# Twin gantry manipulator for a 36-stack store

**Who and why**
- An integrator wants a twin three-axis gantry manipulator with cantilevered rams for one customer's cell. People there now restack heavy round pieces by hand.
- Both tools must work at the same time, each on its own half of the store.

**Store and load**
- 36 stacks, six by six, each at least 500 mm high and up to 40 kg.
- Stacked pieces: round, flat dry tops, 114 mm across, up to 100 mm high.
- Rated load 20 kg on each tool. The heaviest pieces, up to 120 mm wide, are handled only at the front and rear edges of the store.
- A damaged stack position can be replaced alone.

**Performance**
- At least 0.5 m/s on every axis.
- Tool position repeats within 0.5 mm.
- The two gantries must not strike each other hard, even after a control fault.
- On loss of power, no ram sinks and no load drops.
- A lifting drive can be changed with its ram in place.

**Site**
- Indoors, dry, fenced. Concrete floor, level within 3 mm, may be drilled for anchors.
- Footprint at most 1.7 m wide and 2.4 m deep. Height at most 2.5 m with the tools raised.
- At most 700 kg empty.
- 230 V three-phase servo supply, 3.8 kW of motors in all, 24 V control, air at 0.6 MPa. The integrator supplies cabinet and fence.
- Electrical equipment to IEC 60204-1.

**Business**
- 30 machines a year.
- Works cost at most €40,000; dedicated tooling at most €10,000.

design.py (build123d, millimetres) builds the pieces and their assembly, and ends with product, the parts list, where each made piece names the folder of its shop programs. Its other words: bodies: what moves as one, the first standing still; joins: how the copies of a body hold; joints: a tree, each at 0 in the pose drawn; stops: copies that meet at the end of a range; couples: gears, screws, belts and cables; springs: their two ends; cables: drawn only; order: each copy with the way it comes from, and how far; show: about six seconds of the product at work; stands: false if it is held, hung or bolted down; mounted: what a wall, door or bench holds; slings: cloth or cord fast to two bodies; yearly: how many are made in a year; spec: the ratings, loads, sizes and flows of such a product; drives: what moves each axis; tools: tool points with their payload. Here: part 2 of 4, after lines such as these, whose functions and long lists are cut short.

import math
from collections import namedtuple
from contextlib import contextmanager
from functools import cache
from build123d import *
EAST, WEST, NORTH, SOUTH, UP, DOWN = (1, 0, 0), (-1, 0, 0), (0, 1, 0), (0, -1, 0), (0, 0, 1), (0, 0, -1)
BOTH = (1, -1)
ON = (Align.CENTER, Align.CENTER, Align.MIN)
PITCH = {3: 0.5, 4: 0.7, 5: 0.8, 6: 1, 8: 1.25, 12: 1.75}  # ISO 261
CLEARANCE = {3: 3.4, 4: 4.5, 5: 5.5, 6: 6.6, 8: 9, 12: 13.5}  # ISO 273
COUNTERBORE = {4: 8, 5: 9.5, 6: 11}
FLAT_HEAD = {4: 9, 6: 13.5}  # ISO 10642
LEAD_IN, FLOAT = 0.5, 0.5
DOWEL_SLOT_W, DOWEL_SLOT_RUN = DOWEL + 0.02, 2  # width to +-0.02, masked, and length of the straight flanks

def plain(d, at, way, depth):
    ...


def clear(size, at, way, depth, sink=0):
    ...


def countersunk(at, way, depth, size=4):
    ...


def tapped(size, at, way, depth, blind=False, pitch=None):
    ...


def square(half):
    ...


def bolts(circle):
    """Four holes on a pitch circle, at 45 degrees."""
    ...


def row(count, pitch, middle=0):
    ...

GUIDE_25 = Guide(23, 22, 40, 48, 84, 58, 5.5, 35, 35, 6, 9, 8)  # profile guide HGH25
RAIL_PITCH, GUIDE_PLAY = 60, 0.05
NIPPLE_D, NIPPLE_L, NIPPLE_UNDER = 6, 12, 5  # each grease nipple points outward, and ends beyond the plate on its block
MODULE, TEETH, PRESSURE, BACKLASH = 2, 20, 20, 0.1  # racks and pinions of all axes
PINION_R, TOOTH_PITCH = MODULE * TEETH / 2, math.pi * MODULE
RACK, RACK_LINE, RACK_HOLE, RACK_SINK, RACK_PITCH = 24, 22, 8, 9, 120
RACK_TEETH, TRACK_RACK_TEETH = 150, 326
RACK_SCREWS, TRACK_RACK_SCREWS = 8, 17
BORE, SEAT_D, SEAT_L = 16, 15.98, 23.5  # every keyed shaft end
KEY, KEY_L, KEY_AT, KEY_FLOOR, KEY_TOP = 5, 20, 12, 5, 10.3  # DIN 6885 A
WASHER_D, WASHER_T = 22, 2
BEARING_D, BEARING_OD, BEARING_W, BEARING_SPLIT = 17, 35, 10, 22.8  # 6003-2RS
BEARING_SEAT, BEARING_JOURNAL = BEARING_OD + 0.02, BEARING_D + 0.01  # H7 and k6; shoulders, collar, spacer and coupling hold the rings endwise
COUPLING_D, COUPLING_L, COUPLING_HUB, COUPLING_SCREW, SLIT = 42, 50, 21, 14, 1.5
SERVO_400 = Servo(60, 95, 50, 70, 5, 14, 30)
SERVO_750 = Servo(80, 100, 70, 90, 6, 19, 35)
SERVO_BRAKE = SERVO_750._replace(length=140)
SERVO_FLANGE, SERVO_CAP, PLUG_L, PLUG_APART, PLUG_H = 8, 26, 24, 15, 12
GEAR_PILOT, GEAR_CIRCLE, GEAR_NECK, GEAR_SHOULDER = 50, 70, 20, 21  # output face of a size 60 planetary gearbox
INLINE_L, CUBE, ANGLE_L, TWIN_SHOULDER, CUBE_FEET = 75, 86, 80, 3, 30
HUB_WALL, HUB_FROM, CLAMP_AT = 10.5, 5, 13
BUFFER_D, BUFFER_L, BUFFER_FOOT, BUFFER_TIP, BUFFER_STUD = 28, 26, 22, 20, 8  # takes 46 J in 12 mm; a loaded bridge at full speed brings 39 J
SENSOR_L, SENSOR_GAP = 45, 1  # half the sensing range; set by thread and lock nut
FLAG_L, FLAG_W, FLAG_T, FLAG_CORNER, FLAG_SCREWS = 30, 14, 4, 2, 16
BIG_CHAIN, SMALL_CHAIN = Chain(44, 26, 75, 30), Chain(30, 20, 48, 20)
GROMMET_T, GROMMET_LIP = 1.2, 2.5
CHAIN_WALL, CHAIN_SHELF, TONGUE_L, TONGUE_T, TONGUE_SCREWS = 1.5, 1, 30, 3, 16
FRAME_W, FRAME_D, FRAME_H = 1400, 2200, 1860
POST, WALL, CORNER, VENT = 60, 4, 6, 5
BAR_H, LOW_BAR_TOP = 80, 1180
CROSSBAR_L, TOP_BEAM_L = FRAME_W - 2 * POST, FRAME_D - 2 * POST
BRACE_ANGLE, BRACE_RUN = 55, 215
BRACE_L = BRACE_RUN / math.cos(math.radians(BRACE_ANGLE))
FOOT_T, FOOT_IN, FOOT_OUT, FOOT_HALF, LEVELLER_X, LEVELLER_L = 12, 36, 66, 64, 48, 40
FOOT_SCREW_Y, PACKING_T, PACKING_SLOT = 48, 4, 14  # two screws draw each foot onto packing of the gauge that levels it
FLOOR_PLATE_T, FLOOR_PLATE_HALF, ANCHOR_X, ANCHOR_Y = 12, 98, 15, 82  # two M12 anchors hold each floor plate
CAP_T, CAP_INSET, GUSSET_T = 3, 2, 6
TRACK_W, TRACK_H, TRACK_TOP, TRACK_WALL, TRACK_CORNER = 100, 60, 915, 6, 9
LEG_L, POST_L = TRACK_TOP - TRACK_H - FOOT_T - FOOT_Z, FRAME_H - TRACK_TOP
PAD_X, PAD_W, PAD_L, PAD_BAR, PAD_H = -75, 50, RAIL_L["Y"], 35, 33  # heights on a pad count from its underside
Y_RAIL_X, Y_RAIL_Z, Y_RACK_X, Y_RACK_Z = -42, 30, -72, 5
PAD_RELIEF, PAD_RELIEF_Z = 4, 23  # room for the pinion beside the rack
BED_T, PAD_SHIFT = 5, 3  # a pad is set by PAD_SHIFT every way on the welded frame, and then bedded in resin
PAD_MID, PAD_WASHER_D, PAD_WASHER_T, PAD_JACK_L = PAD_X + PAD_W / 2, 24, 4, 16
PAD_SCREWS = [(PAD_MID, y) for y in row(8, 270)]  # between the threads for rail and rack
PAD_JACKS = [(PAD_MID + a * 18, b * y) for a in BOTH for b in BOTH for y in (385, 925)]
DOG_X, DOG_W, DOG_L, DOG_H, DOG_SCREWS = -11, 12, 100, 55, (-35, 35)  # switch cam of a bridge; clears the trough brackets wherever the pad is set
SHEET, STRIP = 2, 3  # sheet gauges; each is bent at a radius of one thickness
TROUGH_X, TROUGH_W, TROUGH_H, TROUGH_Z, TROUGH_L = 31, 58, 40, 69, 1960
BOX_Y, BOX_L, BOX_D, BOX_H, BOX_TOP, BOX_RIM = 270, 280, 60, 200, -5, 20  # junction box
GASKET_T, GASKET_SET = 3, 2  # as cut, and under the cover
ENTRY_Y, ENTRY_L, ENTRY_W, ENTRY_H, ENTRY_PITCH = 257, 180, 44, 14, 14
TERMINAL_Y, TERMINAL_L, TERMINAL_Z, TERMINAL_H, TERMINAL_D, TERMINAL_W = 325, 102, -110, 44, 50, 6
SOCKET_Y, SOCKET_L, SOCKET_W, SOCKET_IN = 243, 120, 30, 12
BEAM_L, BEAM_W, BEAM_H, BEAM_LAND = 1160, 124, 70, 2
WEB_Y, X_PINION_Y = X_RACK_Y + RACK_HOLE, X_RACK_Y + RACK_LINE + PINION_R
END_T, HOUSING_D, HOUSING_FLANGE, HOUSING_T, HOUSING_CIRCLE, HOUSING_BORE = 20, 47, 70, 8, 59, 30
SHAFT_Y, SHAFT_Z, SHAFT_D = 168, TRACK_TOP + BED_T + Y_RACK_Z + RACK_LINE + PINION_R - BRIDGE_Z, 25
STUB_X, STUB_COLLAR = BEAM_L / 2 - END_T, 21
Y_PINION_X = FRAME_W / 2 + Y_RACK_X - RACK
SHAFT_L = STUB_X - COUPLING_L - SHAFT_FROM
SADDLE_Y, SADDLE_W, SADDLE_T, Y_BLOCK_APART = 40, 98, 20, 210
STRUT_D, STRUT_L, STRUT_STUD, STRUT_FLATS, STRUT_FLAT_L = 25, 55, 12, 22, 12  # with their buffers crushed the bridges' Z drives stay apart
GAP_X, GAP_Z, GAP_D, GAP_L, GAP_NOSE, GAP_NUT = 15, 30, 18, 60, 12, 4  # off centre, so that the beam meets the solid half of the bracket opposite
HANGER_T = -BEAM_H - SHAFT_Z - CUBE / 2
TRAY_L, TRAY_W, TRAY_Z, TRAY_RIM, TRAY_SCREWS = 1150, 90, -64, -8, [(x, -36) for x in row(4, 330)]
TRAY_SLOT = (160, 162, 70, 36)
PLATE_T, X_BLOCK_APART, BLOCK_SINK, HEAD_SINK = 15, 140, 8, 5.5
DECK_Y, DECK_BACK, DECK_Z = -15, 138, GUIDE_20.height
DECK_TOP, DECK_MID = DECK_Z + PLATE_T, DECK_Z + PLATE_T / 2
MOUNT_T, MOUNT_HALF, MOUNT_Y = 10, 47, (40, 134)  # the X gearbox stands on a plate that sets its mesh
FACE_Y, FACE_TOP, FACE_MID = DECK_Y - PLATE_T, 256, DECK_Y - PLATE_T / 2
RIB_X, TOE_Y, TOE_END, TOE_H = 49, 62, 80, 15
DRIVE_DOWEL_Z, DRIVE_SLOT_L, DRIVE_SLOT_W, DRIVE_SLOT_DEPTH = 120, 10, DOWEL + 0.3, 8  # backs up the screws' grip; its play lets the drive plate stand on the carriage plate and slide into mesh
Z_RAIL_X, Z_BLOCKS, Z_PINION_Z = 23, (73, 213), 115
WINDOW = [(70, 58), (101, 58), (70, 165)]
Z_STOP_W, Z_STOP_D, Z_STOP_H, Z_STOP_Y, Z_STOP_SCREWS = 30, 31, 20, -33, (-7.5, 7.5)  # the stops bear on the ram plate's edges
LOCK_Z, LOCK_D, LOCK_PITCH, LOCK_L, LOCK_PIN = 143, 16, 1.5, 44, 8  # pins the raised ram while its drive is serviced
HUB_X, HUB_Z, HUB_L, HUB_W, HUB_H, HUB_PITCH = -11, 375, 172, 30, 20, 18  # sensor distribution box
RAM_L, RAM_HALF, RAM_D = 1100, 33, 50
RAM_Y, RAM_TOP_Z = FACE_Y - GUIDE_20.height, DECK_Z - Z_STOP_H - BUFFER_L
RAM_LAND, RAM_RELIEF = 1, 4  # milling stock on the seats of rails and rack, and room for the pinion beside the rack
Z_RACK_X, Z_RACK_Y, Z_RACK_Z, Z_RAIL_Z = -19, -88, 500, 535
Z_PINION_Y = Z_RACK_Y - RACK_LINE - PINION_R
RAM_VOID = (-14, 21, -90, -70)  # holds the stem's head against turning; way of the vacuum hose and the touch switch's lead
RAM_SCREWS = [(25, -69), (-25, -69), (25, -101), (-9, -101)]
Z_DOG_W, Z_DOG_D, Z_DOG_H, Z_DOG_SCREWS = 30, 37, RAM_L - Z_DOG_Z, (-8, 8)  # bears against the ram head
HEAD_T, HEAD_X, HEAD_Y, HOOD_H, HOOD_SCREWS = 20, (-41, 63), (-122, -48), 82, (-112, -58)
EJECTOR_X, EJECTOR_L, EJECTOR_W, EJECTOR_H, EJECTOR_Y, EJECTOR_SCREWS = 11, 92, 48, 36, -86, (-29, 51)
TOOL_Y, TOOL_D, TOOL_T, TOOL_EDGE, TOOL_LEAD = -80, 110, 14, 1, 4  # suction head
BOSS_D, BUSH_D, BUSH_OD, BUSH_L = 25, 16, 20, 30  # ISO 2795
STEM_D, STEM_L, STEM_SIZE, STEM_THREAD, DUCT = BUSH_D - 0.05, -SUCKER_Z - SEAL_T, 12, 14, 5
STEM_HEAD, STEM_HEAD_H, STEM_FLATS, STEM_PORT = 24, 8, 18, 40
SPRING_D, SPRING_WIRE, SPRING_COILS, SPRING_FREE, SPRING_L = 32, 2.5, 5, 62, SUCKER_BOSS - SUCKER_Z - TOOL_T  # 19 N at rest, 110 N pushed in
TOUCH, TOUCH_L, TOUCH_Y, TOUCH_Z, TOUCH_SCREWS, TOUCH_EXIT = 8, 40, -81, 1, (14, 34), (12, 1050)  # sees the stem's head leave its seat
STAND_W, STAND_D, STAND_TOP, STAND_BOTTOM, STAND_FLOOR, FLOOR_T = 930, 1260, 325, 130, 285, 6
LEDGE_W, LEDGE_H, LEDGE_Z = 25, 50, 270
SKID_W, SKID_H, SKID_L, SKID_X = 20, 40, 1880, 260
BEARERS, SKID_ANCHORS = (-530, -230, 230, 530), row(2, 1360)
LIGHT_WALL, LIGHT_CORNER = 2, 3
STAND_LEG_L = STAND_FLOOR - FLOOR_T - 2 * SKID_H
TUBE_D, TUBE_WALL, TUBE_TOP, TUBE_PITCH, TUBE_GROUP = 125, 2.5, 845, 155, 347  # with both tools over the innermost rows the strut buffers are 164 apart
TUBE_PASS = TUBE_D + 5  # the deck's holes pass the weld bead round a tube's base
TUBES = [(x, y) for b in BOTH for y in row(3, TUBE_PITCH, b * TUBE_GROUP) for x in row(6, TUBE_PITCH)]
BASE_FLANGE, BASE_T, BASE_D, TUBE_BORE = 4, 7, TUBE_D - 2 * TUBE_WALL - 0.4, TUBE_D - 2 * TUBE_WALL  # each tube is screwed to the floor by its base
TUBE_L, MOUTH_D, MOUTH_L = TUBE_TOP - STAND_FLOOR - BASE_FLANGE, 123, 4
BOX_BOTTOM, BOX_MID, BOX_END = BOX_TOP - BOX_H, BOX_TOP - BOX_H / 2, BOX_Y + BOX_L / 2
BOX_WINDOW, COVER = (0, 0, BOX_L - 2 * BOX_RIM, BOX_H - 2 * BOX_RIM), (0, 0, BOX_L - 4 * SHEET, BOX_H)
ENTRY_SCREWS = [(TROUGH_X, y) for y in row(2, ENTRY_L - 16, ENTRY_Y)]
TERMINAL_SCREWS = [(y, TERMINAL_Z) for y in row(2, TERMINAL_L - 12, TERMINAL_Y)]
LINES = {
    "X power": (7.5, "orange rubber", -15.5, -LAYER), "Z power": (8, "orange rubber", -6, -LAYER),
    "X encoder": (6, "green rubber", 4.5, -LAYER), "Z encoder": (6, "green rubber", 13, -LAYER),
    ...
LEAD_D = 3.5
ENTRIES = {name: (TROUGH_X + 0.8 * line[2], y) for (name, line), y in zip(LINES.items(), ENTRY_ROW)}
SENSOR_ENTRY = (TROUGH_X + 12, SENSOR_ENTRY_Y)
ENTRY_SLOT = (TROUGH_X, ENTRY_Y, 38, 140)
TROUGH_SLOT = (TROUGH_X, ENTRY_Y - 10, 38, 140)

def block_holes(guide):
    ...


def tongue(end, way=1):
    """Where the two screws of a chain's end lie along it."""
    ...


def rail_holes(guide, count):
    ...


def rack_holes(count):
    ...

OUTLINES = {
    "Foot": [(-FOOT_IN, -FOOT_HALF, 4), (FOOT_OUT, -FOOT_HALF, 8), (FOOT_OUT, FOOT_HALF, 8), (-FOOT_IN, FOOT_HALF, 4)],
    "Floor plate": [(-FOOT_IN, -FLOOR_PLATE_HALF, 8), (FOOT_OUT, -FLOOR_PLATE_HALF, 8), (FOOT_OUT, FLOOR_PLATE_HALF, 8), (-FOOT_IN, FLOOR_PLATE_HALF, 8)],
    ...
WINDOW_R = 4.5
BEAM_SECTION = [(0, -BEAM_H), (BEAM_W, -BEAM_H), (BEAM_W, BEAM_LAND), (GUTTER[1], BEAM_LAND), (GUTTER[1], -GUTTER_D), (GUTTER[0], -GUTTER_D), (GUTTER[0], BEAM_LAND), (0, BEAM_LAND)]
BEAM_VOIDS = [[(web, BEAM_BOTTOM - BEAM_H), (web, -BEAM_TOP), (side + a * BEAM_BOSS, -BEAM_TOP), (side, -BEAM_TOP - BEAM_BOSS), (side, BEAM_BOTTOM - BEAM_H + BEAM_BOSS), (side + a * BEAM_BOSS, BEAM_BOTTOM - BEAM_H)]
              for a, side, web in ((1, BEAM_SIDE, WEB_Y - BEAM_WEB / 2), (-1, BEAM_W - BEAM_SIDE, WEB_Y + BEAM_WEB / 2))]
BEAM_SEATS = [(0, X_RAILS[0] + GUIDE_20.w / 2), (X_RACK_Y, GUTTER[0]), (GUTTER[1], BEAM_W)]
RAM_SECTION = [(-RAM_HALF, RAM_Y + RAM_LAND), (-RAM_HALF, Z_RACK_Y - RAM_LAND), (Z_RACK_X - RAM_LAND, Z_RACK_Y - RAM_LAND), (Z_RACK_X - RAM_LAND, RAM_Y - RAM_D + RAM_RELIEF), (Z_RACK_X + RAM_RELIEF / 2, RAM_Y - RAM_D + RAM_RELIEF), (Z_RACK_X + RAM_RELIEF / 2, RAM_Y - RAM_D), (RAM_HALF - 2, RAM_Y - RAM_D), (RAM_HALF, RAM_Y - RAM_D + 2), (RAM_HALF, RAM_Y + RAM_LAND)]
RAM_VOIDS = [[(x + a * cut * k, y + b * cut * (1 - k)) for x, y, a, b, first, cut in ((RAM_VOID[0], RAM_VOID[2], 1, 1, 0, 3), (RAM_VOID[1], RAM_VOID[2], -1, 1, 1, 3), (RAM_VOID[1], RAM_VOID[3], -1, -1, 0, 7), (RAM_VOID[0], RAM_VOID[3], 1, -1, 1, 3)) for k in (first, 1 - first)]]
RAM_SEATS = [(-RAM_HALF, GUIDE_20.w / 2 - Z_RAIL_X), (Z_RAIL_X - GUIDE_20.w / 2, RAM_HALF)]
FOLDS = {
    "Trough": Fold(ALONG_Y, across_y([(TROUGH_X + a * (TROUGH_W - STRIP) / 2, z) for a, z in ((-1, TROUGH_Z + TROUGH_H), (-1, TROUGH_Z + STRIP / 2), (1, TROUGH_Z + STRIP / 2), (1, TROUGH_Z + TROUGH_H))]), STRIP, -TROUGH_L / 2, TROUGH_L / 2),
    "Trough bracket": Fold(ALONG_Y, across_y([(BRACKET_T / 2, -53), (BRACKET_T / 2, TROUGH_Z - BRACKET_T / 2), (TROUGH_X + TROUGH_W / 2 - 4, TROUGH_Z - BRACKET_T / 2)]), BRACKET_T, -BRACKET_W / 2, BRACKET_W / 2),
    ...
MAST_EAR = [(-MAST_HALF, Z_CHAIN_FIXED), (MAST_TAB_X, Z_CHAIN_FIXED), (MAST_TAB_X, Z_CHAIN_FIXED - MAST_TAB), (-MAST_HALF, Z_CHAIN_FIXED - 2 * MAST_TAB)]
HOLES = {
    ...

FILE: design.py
    "Ram head": {
        "ram": clear(6, [(x, y, HEAD_T) for x, y in RAM_SCREWS], DOWN, HEAD_T, 7),
        "port": tapped(5, [(0, TOOL_Y, 0)], UP, HEAD_T),
        "ejector": tapped(4, [(x, EJECTOR_Y, HEAD_T) for x in EJECTOR_SCREWS], DOWN, 11.5, True),
        **{f"hood {a}": tapped(4, [(x, y, HEAD_T / 2) for y in HOOD_SCREWS], (a, 0, 0), 7.5, True) for a, x in zip(BOTH, HEAD_X)}},
    "Head hood": {f"head {a}": clear(4, [(x - a * SHEET, y, HEAD_T / 2) for y in HOOD_SCREWS], (a, 0, 0), SHEET) for a, x in zip(BOTH, HEAD_X)},
    "Tool plate": {"ram": clear(6, [(x, y - TOOL_Y, -TOOL_T) for x, y in RAM_SCREWS], UP, TOOL_T, 7)},
    "Sucker stem": {"port": tapped(5, [(0, 0, STEM_HEAD_H)], DOWN, 6)._replace(drilled=STEM_PORT)},
    "Tray floor": {"tubes": tapped(6, [(x, y, FLOOR_T) for x, y in TUBES], DOWN, FLOOR_T)},
    "Tube base": {"floor": countersunk([(0, 0, BASE_T)], DOWN, BASE_T, 6)},
    "Tray deck": {"tubes": plain(TUBE_PASS, [(x, y, STAND_TOP) for x, y in TUBES], DOWN, SHEET)},
    "Tray leg": {"vent": plain(VENT, [(SKID_W / 2, 0, 30)], WEST, LIGHT_WALL)},
    "Tray bearer": {"vent": plain(VENT, [(0, 0, -SKID_H / 2)], UP, LIGHT_WALL)},
    "Tray skid": {
        "anchors": clear(6, [(x, 0, -SKID_H / 2) for x in SKID_ANCHORS], UP, LIGHT_WALL),
        "driver": plain(12, [(x, 0, SKID_H / 2) for x in SKID_ANCHORS], DOWN, LIGHT_WALL)},
}


# ================================================================ Features that many pieces share
def drill(*rows):
    """Cuts rows of holes into the piece that is being built."""
    for holes in rows:
        if holes.kind == "slotted":
            dowel_slots(holes)
            continue
        with Locations(*[Plane(at, z_dir=holes.way) for at in holes.at]):
            Cylinder(holes.d / 2, holes.depth, align=ON, mode=Mode.SUBTRACT)
            if holes.drilled:
                Cylinder(core(holes) / 2, holes.drilled, align=ON, mode=Mode.SUBTRACT)
            if holes.sink:
                Cylinder(COUNTERBORE[holes.size] / 2, holes.sink, align=ON, mode=Mode.SUBTRACT)
            if holes.kind == "countersunk":
                Cone(FLAT_HEAD[holes.size] / 2, 0, FLAT_HEAD[holes.size] / 2, align=ON, mode=Mode.SUBTRACT)


def dowel_slots(holes):
    """Cuts through slots, with a lead-in at both mouths."""
    for at in holes.at:
        near = Plane(at, x_dir=holes.along, z_dir=holes.way)
        with BuildSketch(near) as section:
            SlotCenterToCenter(DOWEL_SLOT_RUN, holes.d)
        extrude(section.sketch, holes.depth, mode=Mode.SUBTRACT)
        with BuildSketch(near, -near.offset(holes.depth)) as mouths:
            SlotCenterToCenter(DOWEL_SLOT_RUN, holes.d + 2 * LEAD_IN)
        extrude(mouths.sketch, LEAD_IN, taper=45, mode=Mode.SUBTRACT)


def core(holes):
    """The drill that goes before a tap or a reamer."""
    return round(holes.d - (holes.pitch or 0.2) + 0.01, 1)


def outline(corners, plane=Plane.XY):
    with BuildSketch(plane) as sketch:
        Polygon(*[corner[:2] for corner in corners], align=None)
        for x, y, *radius in corners:
            if radius and radius[0]:
                fillet(sketch.vertices().sort_by_distance((x, y, 0))[0], radius[0])
    return sketch.sketch


def tube_section(w, h, wall, corner, plane):
    with BuildSketch(plane) as sketch:
        RectangleRounded(w, h, corner)
        RectangleRounded(w - 2 * wall, h - 2 * wall, corner - wall, mode=Mode.SUBTRACT)
    return sketch.sketch


def slot(x, y, w, h, plane, corner=5):
    with BuildSketch(plane) as sketch:
        with Locations((x, y)):
            RectangleRounded(w, h, corner)
    return sketch.sketch


def fold(piece):
    """Adds a folded sheet to the piece that is being built."""
    plane, line, t, start, end = FOLDS[piece]
    with BuildSketch(plane.offset(start)) as section:
        with BuildLine():
            FilletPolyline(*line, radius=1.5 * t)
        trace(line_width=t)
    extrude(section.sketch, end - start, dir=plane.z_dir)


def turn(profile, mode=Mode.ADD):
    """Revolves points (radius, z) about z."""
    revolve(outline(profile, Plane.XZ), Axis.Z, mode=mode)


def rod(d, start, end, at=Plane.XY, mode=Mode.ADD):
    with Locations(at.offset(start)):
        Cylinder(d / 2, end - start, align=ON, mode=mode)


def seat_bore(d, face, depth):
    """A through bore that takes a spigot, with a lead-in at both mouths; face looks into the plate."""
    profile = [(0, 0), (d / 2 + LEAD_IN, 0), (d / 2, LEAD_IN), (d / 2, depth - LEAD_IN), (d / 2 + LEAD_IN, depth), (0, depth)]
    revolve(outline(profile, Plane(face.origin, x_dir=face.x_dir, z_dir=-face.y_dir)), Axis(face.origin, face.z_dir), mode=Mode.SUBTRACT)


def keyway(z):
    with BuildSketch(Plane((KEY_FLOOR, 0, z), x_dir=UP, z_dir=EAST)) as pocket:
        SlotOverall(KEY_L, KEY)
    extrude(pocket.sketch, KEY, mode=Mode.SUBTRACT)


def hub_keyway(start, end):
    with Locations((0, 0, start)):
        Box(KEY_TOP, KEY, end - start, align=(Align.MIN, Align.CENTER, Align.MIN), mode=Mode.SUBTRACT)


def shaft_end(shoulder, way):
    """Profile of a keyed shaft end, from its shoulder outward."""
    end = shoulder + way * SEAT_L
    return [(SEAT_D / 2, shoulder), (SEAT_D / 2, end - way * LEAD_IN), (SEAT_D / 2 - LEAD_IN, end), (0, end)]


def hexagon(flats, start, end, mode=Mode.ADD):
    with BuildSketch(Plane.XY.offset(start)) as section:
        RegularPolygon(flats / 2, 6, major_radius=False)
    extrude(section.sketch, end - start, mode=mode)


# ================================================================ Frame
def make_foot():
    with BuildPart() as foot:
        extrude(outline(OUTLINES["Foot"]), FOOT_T)
        drill(*HOLES["Foot"].values())
    return foot.part


def make_floor_plate():
    """Spreads the load of leveller and packing on the concrete"""
    with BuildPart() as plate:
        extrude(outline(OUTLINES["Floor plate"]), FLOOR_PLATE_T)
        drill(*HOLES["Floor plate"].values())
    return plate.part


def make_foot_packing():
    """Slides in round the screws once the frame is level; the leveller is then backed off."""
    with BuildPart() as packing:
        extrude(outline(OUTLINES["Foot packing"]), PACKING_T, dir=UP)
    return packing.part


def make_leg():
    with BuildPart() as leg:
        extrude(tube_section(POST, POST, WALL, CORNER, Plane.XY), LEG_L)
        drill(*HOLES["Leg"].values())
    return leg.part


def make_post():
    with BuildPart() as post:
        extrude(tube_section(POST, POST, WALL, CORNER, Plane.XY), POST_L)
        drill(*HOLES["Post"].values())
    return post.part


def make_crossbar():
    with BuildPart() as bar:
        extrude(tube_section(POST, BAR_H, WALL, CORNER, Plane.YZ), CROSSBAR_L / 2, both=True)
        drill(*HOLES["Crossbar"].values())
    return bar.part


def make_top_beam():
    with BuildPart() as beam:
        extrude(tube_section(POST, BAR_H, WALL, CORNER, Plane.YZ), TOP_BEAM_L / 2, both=True)
        drill(*HOLES["Top beam"].values())
    return beam.part


def make_brace():
    """Lies along x; the +x end meets the beam, the -x end the post."""
    sin, cos = math.sin(math.radians(BRACE_ANGLE)), math.cos(math.radians(BRACE_ANGLE))
    with BuildPart() as brace:
        extrude(tube_section(POST, POST, WALL, CORNER, Plane.YZ), BRACE_L, both=True)
        split(bisect_by=Plane((BRACE_L / 2, 0, 0), z_dir=(sin, 0, cos)), keep=Keep.BOTTOM)
        split(bisect_by=Plane((-BRACE_L / 2, 0, 0), z_dir=(-cos, 0, sin)), keep=Keep.BOTTOM)
        drill(*HOLES["Brace"].values())
    return brace.part


def make_track_beam():
    with BuildPart() as beam:
        extrude(tube_section(TRACK_W, TRACK_H, TRACK_WALL, TRACK_CORNER, Plane((-TRACK_W / 2, 0, -TRACK_H / 2), x_dir=EAST, z_dir=SOUTH)), FRAME_D / 2, both=True)
        drill(*HOLES["Track beam"].values())
    return beam.part


def make_post_cap():
    with BuildPart() as cap:
        extrude(slot(0, 0, POST - 2 * CAP_INSET, POST - 2 * CAP_INSET, Plane.XY, CORNER - CAP_INSET), CAP_T)
    return cap.part


def make_track_cap():
    with BuildPart() as cap:
        extrude(slot(0, 0, TRACK_W - 2 * CAP_INSET, TRACK_H - 2 * CAP_INSET, Plane.XY, TRACK_CORNER - CAP_INSET), CAP_T)
    return cap.part


def make_track_gusset():
    with BuildPart() as gusset:
        extrude(outline(OUTLINES["Track gusset"]), GUSSET_T, dir=UP)
    return gusset.part


PAD_SHOULDER = Y_RAIL_X + GUIDE_25.w / 2


def pad(edge):
    """Milled on its own, and set straight, level and to gauge on its jack screws when all welding is done."""
    ledge = [(Y_RACK_X + PAD_RELIEF, Y_RAIL_Z), (Y_RACK_X + PAD_RELIEF, PAD_RELIEF_Z), (Y_RACK_X, PAD_RELIEF_Z), (Y_RACK_X, Y_RACK_Z), (PAD_X, Y_RACK_Z)]
    with BuildPart() as bar:
        extrude(outline([(PAD_X, 0), (PAD_X + PAD_W, 0), *edge, *ledge], Plane.XZ), PAD_L / 2, both=True)
        drill(*HOLES["Track pad"].values())
    return bar.part


def make_master_pad():
    """Its rail is pushed against the reference edge."""
    return pad([(PAD_X + PAD_W, PAD_H), (PAD_SHOULDER, PAD_H), (PAD_SHOULDER, Y_RAIL_Z)])


def make_track_pad():
    """Has no edge: its rail floats 0.5 each way on its screws, and is set parallel to the master rail."""
    return pad([(PAD_X + PAD_W, Y_RAIL_Z)])


def make_pad_washer():
    with BuildPart() as washer:
        rod(PAD_WASHER_D, 0, PAD_WASHER_T)
        rod(CLEARANCE[8], 0, PAD_WASHER_T, mode=Mode.SUBTRACT)
    return washer.part


def make_pad_bed():
    """Resin between track beam and pad; foam rings keep it off the screws."""
    with BuildPart() as bed:
        with Locations((PAD_MID, 0, 0)):
            Box(PAD_W, PAD_L, BED_T, align=ON)
        drill(plain(8 + 2 * PAD_SHIFT, [(x, y, 0) for x, y in PAD_SCREWS], UP, BED_T), plain(9, [(x, y, 0) for x, y in PAD_JACKS], UP, BED_T))
    return bed.part


def folded_piece(piece):
    with BuildPart() as sheet:
        fold(piece)
        drill(*HOLES[piece].values())
    return sheet.part


def make_trough_bracket():
    return folded_piece("Trough bracket")


def make_trough():
    with BuildPart() as trough:
        fold("Trough")
        extrude(slot(*TROUGH_SLOT, Plane.XY.offset(TROUGH_Z)), STRIP, mode=Mode.SUBTRACT)
        drill(*HOLES["Trough"].values())
    return trough.part


SOCKET_SLOT = (TROUGH_X, SOCKET_Y, SOCKET_W + 1, SOCKET_L + 1)


def make_junction_box():
    """Back, top and bottom; the front with both ends is welded on tight all round, and the back is bedded on the beam in sealant."""
    with BuildPart() as box:
        fold("Junction box")
        fillet(box.edges().filter_by(Axis.Z).group_by(Axis.X)[-1], SHEET)
        extrude(slot(*ENTRY_SLOT, Plane.XY.offset(BOX_TOP - SHEET)), SHEET, mode=Mode.SUBTRACT)
        extrude(slot(*SOCKET_SLOT, Plane.XY.offset(BOX_BOTTOM)), SHEET, mode=Mode.SUBTRACT)
        drill(*HOLES["Junction box"].values())
    return box.part


BOX_FACE = Plane((BOX_D, BOX_Y, BOX_MID), x_dir=NORTH, z_dir=EAST)


def make_box_front():
    with BuildPart() as front:
        fold("Box front")
        extrude(slot(*BOX_WINDOW, BOX_FACE), -SHEET, mode=Mode.SUBTRACT)
        drill(*HOLES["Box front"].values())
    return front.part


def make_box_gasket():
    with BuildPart() as gasket:
        extrude(slot(*COVER, Plane.XY), GASKET_T)
        extrude(slot(*BOX_WINDOW, Plane.XY), GASKET_T, mode=Mode.SUBTRACT)
        drill(*HOLES["Box gasket"].values())
    return gasket.part


def make_box_cover():
    with BuildPart() as cover:
        extrude(slot(*COVER, Plane.XY), SHEET)
        drill(*HOLES["Box cover"].values())
    return cover.part


# ================================================================ Racks and pinions
def toothed_bar(teeth, screws):
    """Back on z = 0, seat on y = 0; a tooth gap lies at the middle and at each end."""
    slope, root = math.tan(math.radians(PRESSURE)), RACK_LINE - 1.25 * MODULE
    tip_half, root_half = TOOTH_PITCH / 4 - MODULE * slope, TOOTH_PITCH / 4 + 1.25 * MODULE * slope
    half = teeth * TOOTH_PITCH / 2
    flanks = [p for x in row(teeth, TOOTH_PITCH) for p in ((x - root_half, root), (x - tip_half, RACK), (x + tip_half, RACK), (x + root_half, root))]
    with BuildPart() as rack:
        extrude(outline([(half, root), (half, 0), (-half, 0), (-half, root), *flanks], Plane.XZ), RACK, dir=NORTH)
        drill(rack_holes(screws))
    return rack.part


def make_rack():
    return toothed_bar(RACK_TEETH, RACK_SCREWS)


def make_track_rack():
    return toothed_bar(TRACK_RACK_TEETH, TRACK_RACK_SCREWS)


def make_pinion():
    """A tooth and the keyway lie on +x."""
    base, root, tip = PINION_R * math.cos(math.radians(PRESSURE)), PINION_R - 1.25 * MODULE, PINION_R + MODULE

    def involute(r):
        roll = math.acos(min(1, base / r))
        return math.tan(roll) - roll

    def flank(r, tooth, side):
        half = (TOOTH_PITCH / 2 - BACKLASH) / (2 * PINION_R) + involute(PINION_R) - involute(r)
        angle = 2 * math.pi * tooth / TEETH + side * half
        return r * math.cos(angle), r * math.sin(angle)

    radii = [base + (tip - base) * (k / 4) ** 1.5 for k in range(5)]
    with BuildPart() as pinion:
        with BuildSketch():
            with BuildLine():
                for tooth in range(TEETH):
                    for side in BOTH:
                        Line(flank(root, tooth, side), flank(base, tooth, side))
                        Spline(*[flank(r, tooth, side) for r in radii])
                    RadiusArc(flank(tip, tooth, -1), flank(tip, tooth, 1), -tip)
                    RadiusArc(flank(root, tooth, 1), flank(root, tooth + 1, -1), -root)
            make_face()
        extrude(amount=RACK, dir=UP)
        seat_bore(BORE, Plane.XY, RACK)
        hub_keyway(0, RACK)
    return pinion.part


def make_pinion_washer():
    with BuildPart() as washer:
        rod(WASHER_D, 0, WASHER_T)
        rod(CLEARANCE[5], 0, WASHER_T, mode=Mode.SUBTRACT)
    return washer.part


# ================================================================ Bridge
def make_bridge_beam():
    with BuildPart() as beam:
        extrude(outline(BEAM_SECTION, Plane.YZ), BEAM_L / 2, both=True)
        for void in BEAM_VOIDS:
            extrude(outline(void, Plane.YZ), BEAM_L / 2, both=True, mode=Mode.SUBTRACT)
        for start, end in BEAM_SEATS:
            with Locations((0, (start + end) / 2, 0)):
                Box(BEAM_L, end - start, BEAM_LAND, align=ON, mode=Mode.SUBTRACT)
        drill(*HOLES["Bridge beam"].values())
    return beam.part


def make_end_plate():
    """All holes go through, so the one plate serves both ends. The bearing housing slides into mesh in its slot."""
    with BuildPart() as plate:
        extrude(outline(OUTLINES["End plate"], Plane.YZ), END_T / 2, both=True)
        with BuildSketch(Plane.YZ):
            with Locations((SHAFT_Y, SHAFT_Z)):
                SlotOverall(HOUSING_D + 2 * FLOAT, HOUSING_D, rotation=90)
        extrude(amount=END_T / 2, both=True, mode=Mode.SUBTRACT)
        chamfer([edge for face in plate.faces().filter_by(Axis.X) for edge in face.inner_wires().edges()], LEAD_IN)
        drill(*HOLES["End plate"].values())
    return plate.part


def make_saddle():
    with BuildPart() as saddle:
        extrude(outline(OUTLINES["Saddle"]), SADDLE_T)
        drill(*HOLES["Saddle"].values())
    return saddle.part


def make_bridge_dog():
    with BuildPart() as dog:
        extrude(outline(OUTLINES["Bridge dog"]), DOG_H, dir=DOWN)
        drill(*HOLES["Bridge dog"].values())
    return dog.part


def stud_profile(size, length):
    """A thread with its relief and chamfer, from the shoulder outward."""
    pitch = PITCH[size]
    neck, relief = size / 2 - 0.7 * pitch, math.ceil(1.5 * pitch)
    return [(neck, 0), (neck, relief), (size / 2, relief), (size / 2, length - 0.7 * pitch), (neck, length)]


def spanner_flats(flats, start, length):
    with Locations(*[(a * flats, 0, start) for a in BOTH]):
        Box(flats, flats, length, align=ON, mode=Mode.SUBTRACT)


STRUT_SCREW = [(r, -z) for r, z in stud_profile(6, STRUT_STUD)]


def make_buffer_strut():
    with BuildPart() as strut:
        turn([(0, -STRUT_STUD), *reversed(STRUT_SCREW), (STRUT_D / 2, 0), (STRUT_D / 2, STRUT_L), (0, STRUT_L)])
        spanner_flats(STRUT_FLATS, STRUT_L - STRUT_FLAT_L, STRUT_FLAT_L)
        drill(*HOLES["Buffer strut"].values())
    return strut.part


def make_switch_bracket():
    """Holds a gap switch on one saddle; on the other it is the target of the opposite bridge's."""
    return folded_piece("Switch bracket")


def make_gearbox_hanger():
    with BuildPart() as hanger:
        extrude(outline(OUTLINES["Gearbox hanger"]), HANGER_T, dir=DOWN)
        drill(*HOLES["Gearbox hanger"].values())
    return hanger.part


SPIGOT_D = HOUSING_D - 0.03
HOUSING_OUTSIDE = [(HOUSING_D / 2 - LEAD_IN, -END_T), (HOUSING_D / 2, LEAD_IN - END_T), (HOUSING_D / 2, -HOUSING_T), (HOUSING_FLANGE / 2, -HOUSING_T), (HOUSING_FLANGE / 2, 0), (SPIGOT_D / 2, 0), (SPIGOT_D / 2, END_T - LEAD_IN), (SPIGOT_D / 2 - LEAD_IN, END_T)]
HOUSING_SEAT = [(BEARING_SEAT / 2 + LEAD_IN, END_T), (BEARING_SEAT / 2, END_T - LEAD_IN), (BEARING_SEAT / 2, END_T - BEARING_W), (HOUSING_BORE / 2, END_T - BEARING_W)]


def make_bearing_housing():
    with BuildPart() as housing:
        turn([*HOUSING_OUTSIDE, *HOUSING_SEAT, *[(r, -z) for r, z in reversed(HOUSING_SEAT)]])
        drill(*HOLES["Bearing housing"].values())
    return housing.part


SPACER_BORE, SPACER_L = BEARING_D + 0.2, 2 * (END_T - BEARING_W)


def make_bearing_spacer():
    with BuildPart() as spacer:
        rod(STUB_COLLAR, 0, SPACER_L)
        rod(SPACER_BORE, 0, SPACER_L, mode=Mode.SUBTRACT)
    return spacer.part


STUB_SHOULDER, STUB_STEP = Y_PINION_X - STUB_X, 2 * END_T
CENTRE_DEPTH = 2.5
CENTRE_HOLE = [(0, CENTRE_DEPTH - SEAT_L), (CENTRE_DEPTH * math.tan(math.radians(30)), -SEAT_L)]
STUB_JOURNAL = [(SEAT_D / 2, 0.3), (BEARING_JOURNAL / 2, 0.8), (BEARING_JOURNAL / 2, STUB_STEP), (STUB_COLLAR / 2, STUB_STEP)]


def make_stub_shaft():
    with BuildPart() as shaft:
        turn([*CENTRE_HOLE, *reversed(shaft_end(0, -1)[1:3]), *STUB_JOURNAL, (STUB_COLLAR / 2, STUB_SHOULDER), *shaft_end(STUB_SHOULDER, 1)])
        keyway(-KEY_AT)
        keyway(STUB_SHOULDER + KEY_AT)
        drill(*HOLES["Stub shaft"].values())
    return shaft.part


def make_cross_shaft():
    """Its ends are plain: the couplings clamp them at any angle, which brings both pinions into phase with the bridge square."""
    with BuildPart() as shaft:
        turn([*reversed(shaft_end(0, -1)), (SHAFT_D / 2, 0), (SHAFT_D / 2, SHAFT_L), *shaft_end(SHAFT_L, 1)])
    return shaft.part


def make_chain_tray():
    with BuildPart() as tray:
        fold("Chain tray")
        extrude(slot(*TRAY_SLOT, Plane.XY.offset(TRAY_Z)), SHEET, mode=Mode.SUBTRACT)
        drill(*HOLES["Chain tray"].values())
    return tray.part


def make_y_chain_arm():
    return folded_piece("Y chain arm")


def make_switch_flag():
    with BuildPart() as flag:
        extrude(slot(0, 0, FLAG_L, FLAG_W, Plane.XY, FLAG_CORNER), FLAG_T)
        drill(*HOLES["Switch flag"].values())
    return flag.part


# ================================================================ Carriage
def make_carriage_plate():
    with BuildPart() as plate:
        extrude(outline(OUTLINES["Carriage plate"], Plane.XY.offset(DECK_Z)), PLATE_T, dir=UP)
        seat_bore(GEAR_PILOT, Plane((0, X_PINION_Y, DECK_Z)), PLATE_T)
        drill(*HOLES["Carriage plate"].values())
    return plate.part


def make_gearbox_plate():
    with BuildPart() as plate:
        extrude(outline(OUTLINES["Gearbox plate"], Plane.XY.offset(DECK_TOP)), MOUNT_T)
        seat_bore(GEAR_PILOT, Plane((0, X_PINION_Y, DECK_TOP)), MOUNT_T)
        drill(*HOLES["Gearbox plate"].values())
    return plate.part


def make_ram_plate():
    face = Plane.XZ.offset(-DECK_Y)
    with BuildPart() as plate:
        extrude(outline(OUTLINES["Ram plate"], face), PLATE_T, dir=SOUTH)
        extrude(outline([(*corner, WINDOW_R) for corner in WINDOW], face), PLATE_T, dir=SOUTH, mode=Mode.SUBTRACT)
        drill(*HOLES["Ram plate"].values())
    return plate.part


def make_rib():
    with BuildPart() as rib:
        extrude(outline(OUTLINES["Rib"], Plane.YZ.offset(RIB_X)), PLATE_T, dir=EAST)
        drill(*HOLES["Rib"].values())
    return rib.part


def make_drive_plate():
    with BuildPart() as plate:
        extrude(outline(OUTLINES["Drive plate"], Plane.YZ.offset(-RIB_X)), PLATE_T, dir=WEST)
        seat_bore(GEAR_PILOT, Plane((-RIB_X, Z_PINION_Y, Z_PINION_Z), z_dir=WEST), PLATE_T)
        with BuildSketch(Plane.YZ.offset(-RIB_X)):
            with Locations((FACE_MID, DRIVE_DOWEL_Z)):
                SlotOverall(DRIVE_SLOT_L, DRIVE_SLOT_W)
        extrude(amount=-DRIVE_SLOT_DEPTH, mode=Mode.SUBTRACT)
        drill(*HOLES["Drive plate"].values())
    return plate.part

def make_ram_stop():
    with BuildPart() as stop:
        extrude(outline(OUTLINES["Ram stop"]), Z_STOP_H, dir=UP)
        drill(*HOLES["Ram stop"].values())
    return stop.part


def make_x_chain_arm():
    """Carries the chain's end, and the jack screw that sets the X mesh."""
    return folded_piece("X chain arm")


def make_mast():
    with BuildPart() as mast:
        fold("Mast")
        extrude(outline(MAST_EAR, Plane.XZ.offset(-DECK_Y)), STRIP, dir=NORTH)
        drill(*HOLES["Mast"].values())
    return mast.part


# ================================================================ Ram and suction head
def make_ram():
    with BuildPart() as ram:
        extrude(outline(RAM_SECTION), RAM_L, dir=UP)
        extrude(outline(RAM_VOIDS[0]), RAM_L, dir=UP, mode=Mode.SUBTRACT)
        for start, end in RAM_SEATS:
            with Locations(((start + end) / 2, RAM_Y + RAM_LAND / 2, 0)):
                Box(end - start, RAM_LAND, RAM_L, align=ON, mode=Mode.SUBTRACT)
        with Locations((Z_RACK_X, Z_RACK_Y, 0)):
            Box(RACK, RACK, RAM_L, align=(Align.MAX, Align.MAX, Align.MIN), mode=Mode.SUBTRACT)
        drill(*HOLES["Ram"].values())
    return ram.part


def make_ram_dog():
    with BuildPart() as dog:
        extrude(outline(OUTLINES["Ram dog"], Plane.XZ), Z_DOG_D, dir=NORTH)
        drill(*HOLES["Ram dog"].values())
    return dog.part


def make_z_chain_arm():
    return folded_piece("Z chain arm")


def make_ram_head():
    with BuildPart() as head:
        extrude(outline(OUTLINES["Ram head"]), HEAD_T)
        drill(*HOLES["Ram head"].values())
    return head.part


def make_head_hood():
    return folded_piece("Head hood")


TOOL_RIM = [(TOOL_D / 2 - TOOL_EDGE, 0), (TOOL_D / 2, -TOOL_EDGE), (TOOL_D / 2, TOOL_LEAD - TOOL_T)]
TOOL_UNDER = [(TOOL_D / 2 - TOOL_LEAD, -TOOL_T), (BOSS_D / 2, -TOOL_T), (BOSS_D / 2, TOOL_EDGE - BUSH_L), (BOSS_D / 2 - TOOL_EDGE, -BUSH_L)]
TOOL_BORE = [(BUSH_OD / 2 + LEAD_IN, 0), (BUSH_OD / 2, -LEAD_IN), (BUSH_OD / 2, -BUSH_L)]


def make_tool_plate():
    """Guides stem and spring, leads the ram into a tube, and meets the lower buffer."""
    with BuildPart() as plate:
        turn([*TOOL_RIM, *TOOL_UNDER, *reversed(TOOL_BORE)])
        drill(*HOLES["Tool plate"].values())
    return plate.part


STEM_SCREW = [(r, -STEM_L - z) for r, z in stud_profile(STEM_SIZE, STEM_THREAD)]
STEM_SHANK = [(STEM_D / 2 - LEAD_IN, -STEM_L), (STEM_D / 2, LEAD_IN - STEM_L), (STEM_D / 2, 0), (STEM_HEAD / 2, 0), (STEM_HEAD / 2, STEM_HEAD_H)]


def make_sucker_stem():
    """A sprung plunger that hangs on its head. The vacuum passes through it, from the hose fitting in its top to the pad."""
    with BuildPart() as stem:
        turn([(0, -STEM_L - STEM_THREAD), *reversed(STEM_SCREW), *STEM_SHANK, (0, STEM_HEAD_H)])
        rod(DUCT, -STEM_L - STEM_THREAD, STEM_HEAD_H - STEM_PORT, mode=Mode.SUBTRACT)
        spanner_flats(STEM_FLATS, 0, STEM_HEAD_H)
        drill(*HOLES["Sucker stem"].values())
    return stem.part


def make_stem_spring():
    with BuildPart() as spring:
        rod(SPRING_D, 0, SPRING_L)
        rod(SPRING_D - 2 * SPRING_WIRE, 0, SPRING_L, mode=Mode.SUBTRACT)
    return spring.part


# ================================================================ Tray
def make_tray_deck():
    """Ears on its front and back close the ledges."""
    with BuildPart() as deck:
        fold("Tray deck")
        with Locations(*[(a * (STAND_W + LEDGE_W) / 2, b * (STAND_D - SHEET) / 2, LEDGE_Z) for a in BOTH for b in BOTH]):
            Box(LEDGE_W, SHEET, LEDGE_H)
        drill(*HOLES["Tray deck"].values())
    return deck.part


STAND_INSIDE = STAND_D - 2 * SHEET
TRAY_SIDE = (0, (STAND_TOP - SHEET + STAND_BOTTOM) / 2, STAND_INSIDE, STAND_TOP - SHEET - STAND_BOTTOM)
TRAY_FLOOR = (0, 0, STAND_W - 2 * SHEET, STAND_INSIDE)


def make_tray_side():
    with BuildPart() as side:
        extrude(slot(*TRAY_SIDE, Plane.XY, SHEET), SHEET)
    return side.part


def make_tray_floor():
    with BuildPart() as floor:
        extrude(slot(*TRAY_FLOOR, Plane.XY), FLOOR_T)
        drill(*HOLES["Tray floor"].values())
    return floor.part


def make_tray_ledge():
    with BuildPart() as ledge:
        extrude(tube_section(LEDGE_W, LEDGE_H, LIGHT_WALL, LIGHT_CORNER, Plane.YZ), STAND_INSIDE / 2, both=True)
    return ledge.part


def make_tray_skid():
    with BuildPart() as skid:
        extrude(tube_section(SKID_W, SKID_H, LIGHT_WALL, LIGHT_CORNER, Plane.YZ), SKID_L / 2, both=True)
        drill(*HOLES["Tray skid"].values())
    return skid.part


def make_tray_bearer():
    with BuildPart() as bearer:
        extrude(tube_section(SKID_W, SKID_H, LIGHT_WALL, LIGHT_CORNER, Plane.YZ), STAND_W / 2 - SHEET, both=True)
        drill(*HOLES["Tray bearer"].values())
    return bearer.part


def make_tray_leg():
    with BuildPart() as leg:
        extrude(tube_section(SKID_W, SKID_W, LIGHT_WALL, LIGHT_CORNER, Plane.XY), STAND_LEG_L)
        drill(*HOLES["Tray leg"].values())
    return leg.part


TUBE_MOUTH = [(MOUTH_D / 2, TUBE_L), (TUBE_BORE / 2, TUBE_L - MOUTH_L)]


def make_stack_tube():
    """Faced square at both ends, with a lead-in at its mouth. It takes pieces up to 114 across and 100 high."""
    with BuildPart() as tube:
        turn([(TUBE_BORE / 2, 0), (TUBE_D / 2, 0), (TUBE_D / 2, TUBE_L), *TUBE_MOUTH])
    return tube.part


BASE_SIDE = [(BASE_D / 2 - LEAD_IN, BASE_T), (BASE_D / 2, BASE_T - LEAD_IN), (BASE_D / 2, BASE_FLANGE), (TUBE_D / 2, BASE_FLANGE), (TUBE_D / 2, 0)]


def make_tube_base():
    with BuildPart() as base:
        turn([(0, 0), (0, BASE_T), *BASE_SIDE])
        drill(*HOLES["Tube base"].values())
    return base.part


# ================================================================ Bought: guides, motors, gearboxes
def rail_section(guide, play=0):
    w, h = guide.w / 2 + play, guide.h
    half = [(w, 0), (w, 0.3 * h + play), (w - 2.5, 0.42 * h + play), (w - 2.5, 0.6 * h - play), (w, 0.74 * h - play), (w, h - 1.5 + play), (w - 1.5, h + play)]
    return outline([*half, *[(-y, z) for y, z in reversed(half)]], Plane.YZ)


def make_rail(guide, count, length):
    with BuildPart() as rail:
        extrude(rail_section(guide), length / 2, both=True)
        drill(rail_holes(guide, count))
    return rail.part


def block_threads(guide):
    return tapped(guide.screw, [(x, y, guide.height) for x, y in block_holes(guide)], DOWN, guide.thread)


def make_block(guide):
    """Steel body, return caps with wipers, and a grease nipple at the +x end."""
    with BuildPart() as block:
        with Locations((0, 0, guide.under)):
            Box(guide.body_l, guide.block_w, guide.height - guide.under, align=ON)
            Box(guide.block_l, guide.block_w - 2, guide.height - guide.under - 1, align=ON)
        rod(NIPPLE_D, 0, NIPPLE_L, Plane((guide.block_l / 2, 0, guide.height - NIPPLE_UNDER), z_dir=EAST))
        extrude(rail_section(guide, GUIDE_PLAY), guide.block_l, both=True, mode=Mode.SUBTRACT)
        drill(block_threads(guide))
    return block.part


def servo_holes(servo):
    return clear(servo.screw, [(x, y, -SERVO_FLANGE) for x, y in bolts(servo.circle)], UP, SERVO_FLANGE)


def servo_plugs(servo):
    """Mouth and direction of the power plug and of the encoder plug; the motor with a brake has angled ones."""
    if servo is SERVO_BRAKE:
        return [((servo.size / 2 + PLUG_H, y, z), DOWN) for y, z in ((PLUG_APART, -100), (-PLUG_APART, -servo.length))]
    return [((servo.size / 2 + PLUG_L, 0, z), EAST) for z in (-35, SERVO_CAP / 2 - servo.length)]


def make_servo(servo):
    """Flange, stator housing with room for its screws, encoder cap and two keyed plugs."""
    stator = servo.length - SERVO_CAP
    with BuildPart() as case:
        extrude(slot(0, 0, servo.size, servo.size, Plane.XY, 4), -SERVO_FLANGE)
        with BuildSketch(Plane.XY.offset(-SERVO_FLANGE)):
            RectangleRounded(servo.size, servo.size, 4)
            with Locations(*[(x + math.copysign(4, x), y + math.copysign(4, y)) for x, y in bolts(servo.circle)]):
                RectangleRounded(2 * servo.screw + 9, 2 * servo.screw + 9, servo.screw, mode=Mode.SUBTRACT)
        extrude(amount=SERVO_FLANGE - stator)
        rod(servo.size - 6, -servo.length, -stator)
        fillet(case.edges().sort_by(Axis.Z)[0], 4)
        rod(servo.pilot - 0.04, 0, 3)
        for mouth, way in servo_plugs(servo):
            rod(16, -PLUG_L - (10 if way == EAST else 0), 0, Plane(mouth, z_dir=way))
            if way == DOWN:
                with Locations((mouth[0] - PLUG_H, mouth[1], mouth[2] + 18)):
                    Box(2 * PLUG_H + 8, 18, 14)
        rod(servo.shaft + 0.1, 8 - stator, 3, mode=Mode.SUBTRACT)
        rod(servo.size / 2 + 0.6, 19.9 - stator, -13.9, mode=Mode.SUBTRACT)
        drill(servo_holes(servo))
    return case.part


def make_rotor(servo):
    stator = servo.length - SERVO_CAP
    with BuildPart() as rotor:
        rod(servo.shaft, 9 - stator, servo.shaft_l)
        chamfer(rotor.edges().sort_by(Axis.Z)[-1], LEAD_IN)
        rod(servo.size / 2, 20 - stator, -14)
    return rotor.part


# Where each gearbox takes its motor; z = 0 is its output face
INLINE_SEAT = Plane.XY.offset(-INLINE_L)
ANGLE_SEAT = Plane((ANGLE_L, 0, -CUBE / 2), x_dir=NORTH, z_dir=WEST)
TWIN_SEAT = Plane((ANGLE_L, 0, -CUBE / 2), x_dir=UP, z_dir=WEST)
INLINE_SUN, ANGLE_SUN = INLINE_L - 18, ANGLE_L - GEAR_NECK / 2 - 1
FACE_THREADS = tapped(5, [(x, y, 0) for x, y in bolts(GEAR_CIRCLE)], DOWN, 12)
FEET_THREADS = tapped(6, [(x, -CUBE / 2, z - CUBE / 2) for x, z in square(CUBE_FEET)], NORTH, 13)


def motor_threads(servo, seat):
    return tapped(servo.screw, [tuple(seat.from_local_coords((x, y, 0))) for x, y in bolts(servo.circle)], tuple(seat.z_dir), 14)


def clamp_screw(servo):
    return clear(4, [(4, servo.shaft / 2 + 5, CLAMP_AT)], WEST, 3.25)


def clamp_thread(servo):
    return tapped(4, [(-0.75, servo.shaft / 2 + 5, CLAMP_AT)], WEST, 10)


def motor_adapter(servo, seat, sun):
    """Pilot, room for the clamping hub, the way to its screw, and the bearing of the input shaft."""
    rod(servo.pilot, 0, 4, seat, Mode.SUBTRACT)
    rod(servo.shaft + 2 * HUB_WALL + 1, 4, servo.shaft_l + 2.1, seat, Mode.SUBTRACT)
    rod(12.1, 0, sun + 1.5, seat, Mode.SUBTRACT)
    rod(18.2, sun - 14.1, sun - 7.9, seat, Mode.SUBTRACT)
    rod(9, 0, servo.size, Plane(seat.from_local_coords(clamp_screw(servo).at[0]), z_dir=seat.x_dir), Mode.SUBTRACT)
    drill(motor_threads(servo, seat))


def make_inline_gearbox():
    with BuildPart() as case:
        extrude(slot(0, 0, 62, 62, Plane.XY, 4), -14)
        rod(58, -45, -14)
        extrude(slot(0, 0, SERVO_400.size, SERVO_400.size, INLINE_SEAT, 4), 30)
        rod(GEAR_PILOT - 0.03, 0, 5)
        rod(GEAR_NECK + 0.1, -14, 5, mode=Mode.SUBTRACT)
        rod(44.2, -23.1, -13.9, mode=Mode.SUBTRACT)
        motor_adapter(SERVO_400, INLINE_SEAT, INLINE_SUN)
        drill(FACE_THREADS)
    return case.part


def make_angle_gearbox(seat, twin=False):
    """A planetary stage in the neck, a spiral bevel stage in the cube."""
    with BuildPart() as case:
        with Locations((0, 0, -CUBE)):
            Box(CUBE, CUBE, CUBE, align=ON)
        chamfer(case.edges().filter_by(Axis.Z), 4)
        rod(74, 30, ANGLE_L - CUBE / 2, seat)
        extrude(slot(0, 0, SERVO_750.size, SERVO_750.size, seat, 4), 30)
        rod(GEAR_PILOT - 0.03, -CUBE - 2, 2 if twin else 5)
        rod(GEAR_NECK + 0.1, -CUBE - (2 if twin else -8), 5, mode=Mode.SUBTRACT)
        rod(50.2, -32.1, -21.9, mode=Mode.SUBTRACT)
        motor_adapter(SERVO_750, seat, ANGLE_SUN)
        drill(FEET_THREADS if twin else FACE_THREADS)
    return case.part


def make_gear_input(servo, sun):
    """Slit clamping hub and input shaft."""
    with BuildPart() as hub:
        rod(servo.shaft + 2 * HUB_WALL, HUB_FROM, servo.shaft_l + 2)
        rod(12, servo.shaft_l + 2, sun)
        rod(18, sun - 14, sun - 8)
        rod(servo.shaft, HUB_FROM, servo.shaft_l + 0.5, mode=Mode.SUBTRACT)
        with Locations((0, 0, HUB_FROM)):
            Box(1.5, servo.shaft + HUB_WALL, 20, align=(Align.CENTER, Align.MIN, Align.MIN), mode=Mode.SUBTRACT)
        rod(8, 0, 20, Plane(clamp_screw(servo).at[0], z_dir=EAST), Mode.SUBTRACT)
        drill(clamp_screw(servo), clamp_thread(servo))
    return hub.part


def output_thread(shoulder):
    return tapped(5, [(0, 0, shoulder + SEAT_L)], DOWN, 12)


def make_gear_output(back, shoulder, wheel):
    """Keyed output shaft with its carrier or crown wheel: diameter, from, to."""
    with BuildPart() as shaft:
        turn([(0, back), (GEAR_NECK / 2, back), (GEAR_NECK / 2, shoulder), *shaft_end(shoulder, 1)])
        rod(*wheel)
        rod(12.4, back, back + 5.2, mode=Mode.SUBTRACT)
        keyway(shoulder + KEY_AT)
        drill(output_thread(shoulder))
    return shaft.part


def make_twin_output():
    back = -CUBE - TWIN_SHOULDER
    with BuildPart() as shaft:
        turn([*reversed(shaft_end(back, -1)), (GEAR_NECK / 2, back), (GEAR_NECK / 2, TWIN_SHOULDER), *shaft_end(TWIN_SHOULDER, 1)])
        rod(50, -32, -22)
        keyway(TWIN_SHOULDER + KEY_AT)
        keyway(back - KEY_AT)
    return shaft.part


COUPLING_CLAMPS = [(-COUPLING_SCREW, z) for z in (KEY_AT, COUPLING_L - KEY_AT)]
COUPLING_HOLES = clear(5, [(x, COUPLING_D / 2, z) for x, z in COUPLING_CLAMPS], SOUTH, COUPLING_D / 2, COUPLING_D / 2 - 5)
COUPLING_THREADS = tapped(5, [(x, -SLIT / 2, z) for x, z in COUPLING_CLAMPS], SOUTH, 17)


def make_coupling():
    """Two slit clamping hubs, the lower one keyed. They part at their disc pack, so that a cross shaft lifts out; drawn as one body"""
    r, middle = COUPLING_D / 2, COUPLING_L / 2
    half = [(BORE / 2, 0), (11, 0), (11, 1), (r - 1, 1), (r, 2), (r, COUPLING_HUB), (r - 5, COUPLING_HUB), (r - 5, middle - 1.5), (r, middle - 1.5)]
    with BuildPart() as coupling:
        turn([*half, *[(radius, COUPLING_L - z) for radius, z in reversed(half)]])
        hub_keyway(0, middle)
        with Locations((0, 0, 0), (0, 0, COUPLING_L - COUPLING_HUB)):
            Box(r, SLIT, COUPLING_HUB, align=(Align.MAX, Align.CENTER, Align.MIN), mode=Mode.SUBTRACT)
        drill(COUPLING_HOLES, COUPLING_THREADS)
    return coupling.part


def make_key():
    with BuildPart() as key:
        with BuildSketch(Plane((KEY_FLOOR, 0, 0), x_dir=UP, z_dir=EAST)):
            SlotOverall(KEY_L, KEY)
        extrude(amount=KEY)
    return key.part


def make_ring(bore, outside, length=BEARING_W):
    with BuildPart() as ring:
        rod(outside, 0, length)
        rod(bore, 0, length, mode=Mode.SUBTRACT)
    return ring.part


def make_lock_plunger():
    """Thread, collar and knob; its pin is drawn back, and stays so by a quarter turn"""
    with BuildPart() as plunger:
        rod(LOCK_D, -LOCK_L, 0)
        hexagon(19, 0, 8)
        turn([(0, 8), (6, 8), (6, 14), (15, 20, 2), (15, 30, 4), (0, 30)])
    return plunger.part


# ================================================================ Bought: chains, electrics, pneumatics
def chain_holes(chain, fixed, moving):
    """The fixed end's tongue lies on the outside of a lying chain and on the inside of a standing one."""
    low = -chain.r - chain.h / 2 + TONGUE_T if chain is BIG_CHAIN else chain.h / 2 - chain.r - TONGUE_T
    return (countersunk([(x, 0, low) for x in tongue(fixed)], DOWN if chain is BIG_CHAIN else UP, TONGUE_T),
            countersunk([(x, 0, chain.r - chain.h / 2 + TONGUE_T) for x in tongue(moving)], DOWN, TONGUE_T))


def make_chain(chain, fixed, moving):
    """Its loop turns about the origin, and both runs lead toward +x. The hinged links are drawn as one body"""
    bend = math.pi * chain.r

    def spot(s):
        angle = min(max((s - fixed) / chain.r, 0), math.pi)
        x = max(fixed - s, s - fixed - bend, 0) - chain.r * math.sin(angle)
        return Plane((x, 0, -chain.r * math.cos(angle)), x_dir=NORTH, z_dir=(math.sin(angle), 0, math.cos(angle)))

    def band(thickness):
        with BuildSketch(Plane.XZ) as side:
            with BuildLine():
                Line((fixed, -chain.r), (0, -chain.r))
                ThreePointArc((0, -chain.r), (-chain.r, 0), (0, chain.r))
                Line((0, chain.r), (moving, chain.r))
            trace(line_width=thickness)
        return side.sketch

    length = fixed + bend + moving
    links = round(length / chain.pitch)
    with BuildPart() as part:
        extrude(band(chain.h), chain.w / 2, both=True)
        extrude(band(chain.h - 2 * CHAIN_WALL), chain.w / 2 - CHAIN_WALL, both=True, mode=Mode.SUBTRACT)
        if chain is BIG_CHAIN:
            extrude(band(CHAIN_SHELF), chain.w / 2, both=True)
            extrude(band(chain.h), CHAIN_SHELF / 2, both=True)
        with Locations(*[spot(length * k / links) for k in range(1, links)]):
            Box(chain.w - 2 * CHAIN_WALL, 0.4 * chain.pitch, chain.h + 4, mode=Mode.SUBTRACT)
            Box(chain.w + 2, 0.12 * chain.pitch, chain.h, align=ON, mode=Mode.SUBTRACT)
        for holes in chain_holes(chain, fixed, moving):
            with Locations(Plane((Vector(holes.at[0]) + Vector(holes.at[1])) / 2 - Vector(2, 0, 0), x_dir=EAST, z_dir=holes.way)):
                Box(TONGUE_L + 4, chain.w - 2 * CHAIN_WALL, TONGUE_T, align=ON)
            drill(holes)
    return part.part


def make_buffer():
    with BuildPart() as buffer:
        turn([(0, -BUFFER_STUD), (3, -BUFFER_STUD), (3, 0), (BUFFER_FOOT / 2, 0), (BUFFER_D / 2, 9, 12), (BUFFER_D / 2, 16, 12), (BUFFER_TIP / 2, BUFFER_L), (0, BUFFER_L)])
    return buffer.part


def make_limit_switch():
    """Sensing face on z = 0, lead at the top."""
    with BuildPart() as switch:
        turn([(0, 0), (3.5, 0), (4, 0.5), (4, SENSOR_L - 6), (3, SENSOR_L - 6), (2.5, SENSOR_L), (0, SENSOR_L)])
    return switch.part


def make_gap_switch():
    """Lens on z = 0, lead at the top."""
    with BuildPart() as switch:
        turn([(0, 0), (GAP_D / 2 - 1, 0), (GAP_D / 2, 1), (GAP_D / 2, GAP_L - 12), (7, GAP_L - 12), (4, GAP_L), (0, GAP_L)])
    return switch.part


TOUCH_THREADS = tapped(3, [(RAM_VOID[1], TOUCH_Y, z) for z in TOUCH_SCREWS], WEST, TOUCH)


def make_touch_switch():
    """Senses sideways, at its lower end."""
    with BuildPart() as switch:
        with Locations((RAM_VOID[1] - TOUCH / 2, TOUCH_Y, TOUCH_Z)):
            Box(TOUCH, TOUCH, TOUCH_L, align=ON)
        drill(TOUCH_THREADS)
    return switch.part


HUB_HOLES = clear(4, [(0, HUB_H / 2, z) for z in row(2, HUB_L - 14)], SOUTH, HUB_H / 2)
HUB_PORTS = row(8, HUB_PITCH)


def make_sensor_box():
    """Eight M8 sockets with their plugs; the trunk cable leaves at the bottom."""
    with BuildPart() as box:
        extrude(slot(0, 0, HUB_W, HUB_L, Plane.XZ, 6), -HUB_H / 2)
        extrude(slot(0, 0, HUB_W, HUB_L - 28, Plane.XZ, 3), -HUB_H)
        for z in HUB_PORTS:
            rod(10, HUB_H, HUB_H + 16, Plane((0, 0, z), z_dir=NORTH))
        drill(HUB_HOLES)
    return box.part


ENTRY_HOLES = clear(4, [(x, y, BOX_TOP + 4) for x, y in ENTRY_SCREWS], DOWN, 4)


def make_cable_entry():
    with BuildPart() as frame:
        extrude(slot(TROUGH_X, ENTRY_Y, ENTRY_W, ENTRY_L, Plane.XY.offset(BOX_TOP)), 4)
        extrude(slot(TROUGH_X, ENTRY_Y, ENTRY_W, ENTRY_L - 36, Plane.XY.offset(BOX_TOP)), ENTRY_H)
        drill(ENTRY_HOLES, plain(LEAD_D + 0.2, [(*SENSOR_ENTRY, BOX_TOP)], UP, ENTRY_H))
        drill(*[plain(LINES[name][0] + 0.2, [(x, y, BOX_TOP)], UP, ENTRY_H) for name, (x, y) in ENTRIES.items()])
    return frame.part


def make_grommet(opening, z, t):
    """Edge strip of U section round a slot in a level sheet."""
    x, y, w, h = opening
    under = Plane.XY.offset(z - GROMMET_T)
    with BuildPart() as grommet:
        extrude(slot(x, y, w + 2 * GROMMET_LIP, h + 2 * GROMMET_LIP, under, 5 + GROMMET_LIP), t + 2 * GROMMET_T)
        extrude(slot(x, y, w + 4 * GROMMET_LIP, h + 4 * GROMMET_LIP, Plane.XY.offset(z)), t, mode=Mode.SUBTRACT)
        extrude(slot(x, y, w, h, Plane.XY.offset(z)), t)
        extrude(slot(x, y, w - 2 * GROMMET_T, h - 2 * GROMMET_T, under, 5 - GROMMET_T), t + 2 * GROMMET_T, mode=Mode.SUBTRACT)
    return grommet.part


TERMINAL_HOLES = clear(4, [(SHEET + 2, y, z) for y, z in TERMINAL_SCREWS], WEST, 2)


def make_terminals():
    """Two-tier terminal blocks on a 35 mm rail, EN 60715."""
    with BuildPart() as strip:
        with Locations(Plane((SHEET, TERMINAL_Y, TERMINAL_Z), x_dir=NORTH, z_dir=EAST)):
            Box(TERMINAL_L, 35, 2, align=ON)
            Box(TERMINAL_L - 24, TERMINAL_H, TERMINAL_D - 3, align=ON)
            with GridLocations(TERMINAL_W, 1, (TERMINAL_L - 24) // TERMINAL_W, 1):
                Box(TERMINAL_W - 1, TERMINAL_H - 12, TERMINAL_D, align=ON)
        drill(TERMINAL_HOLES)
    return strip.part
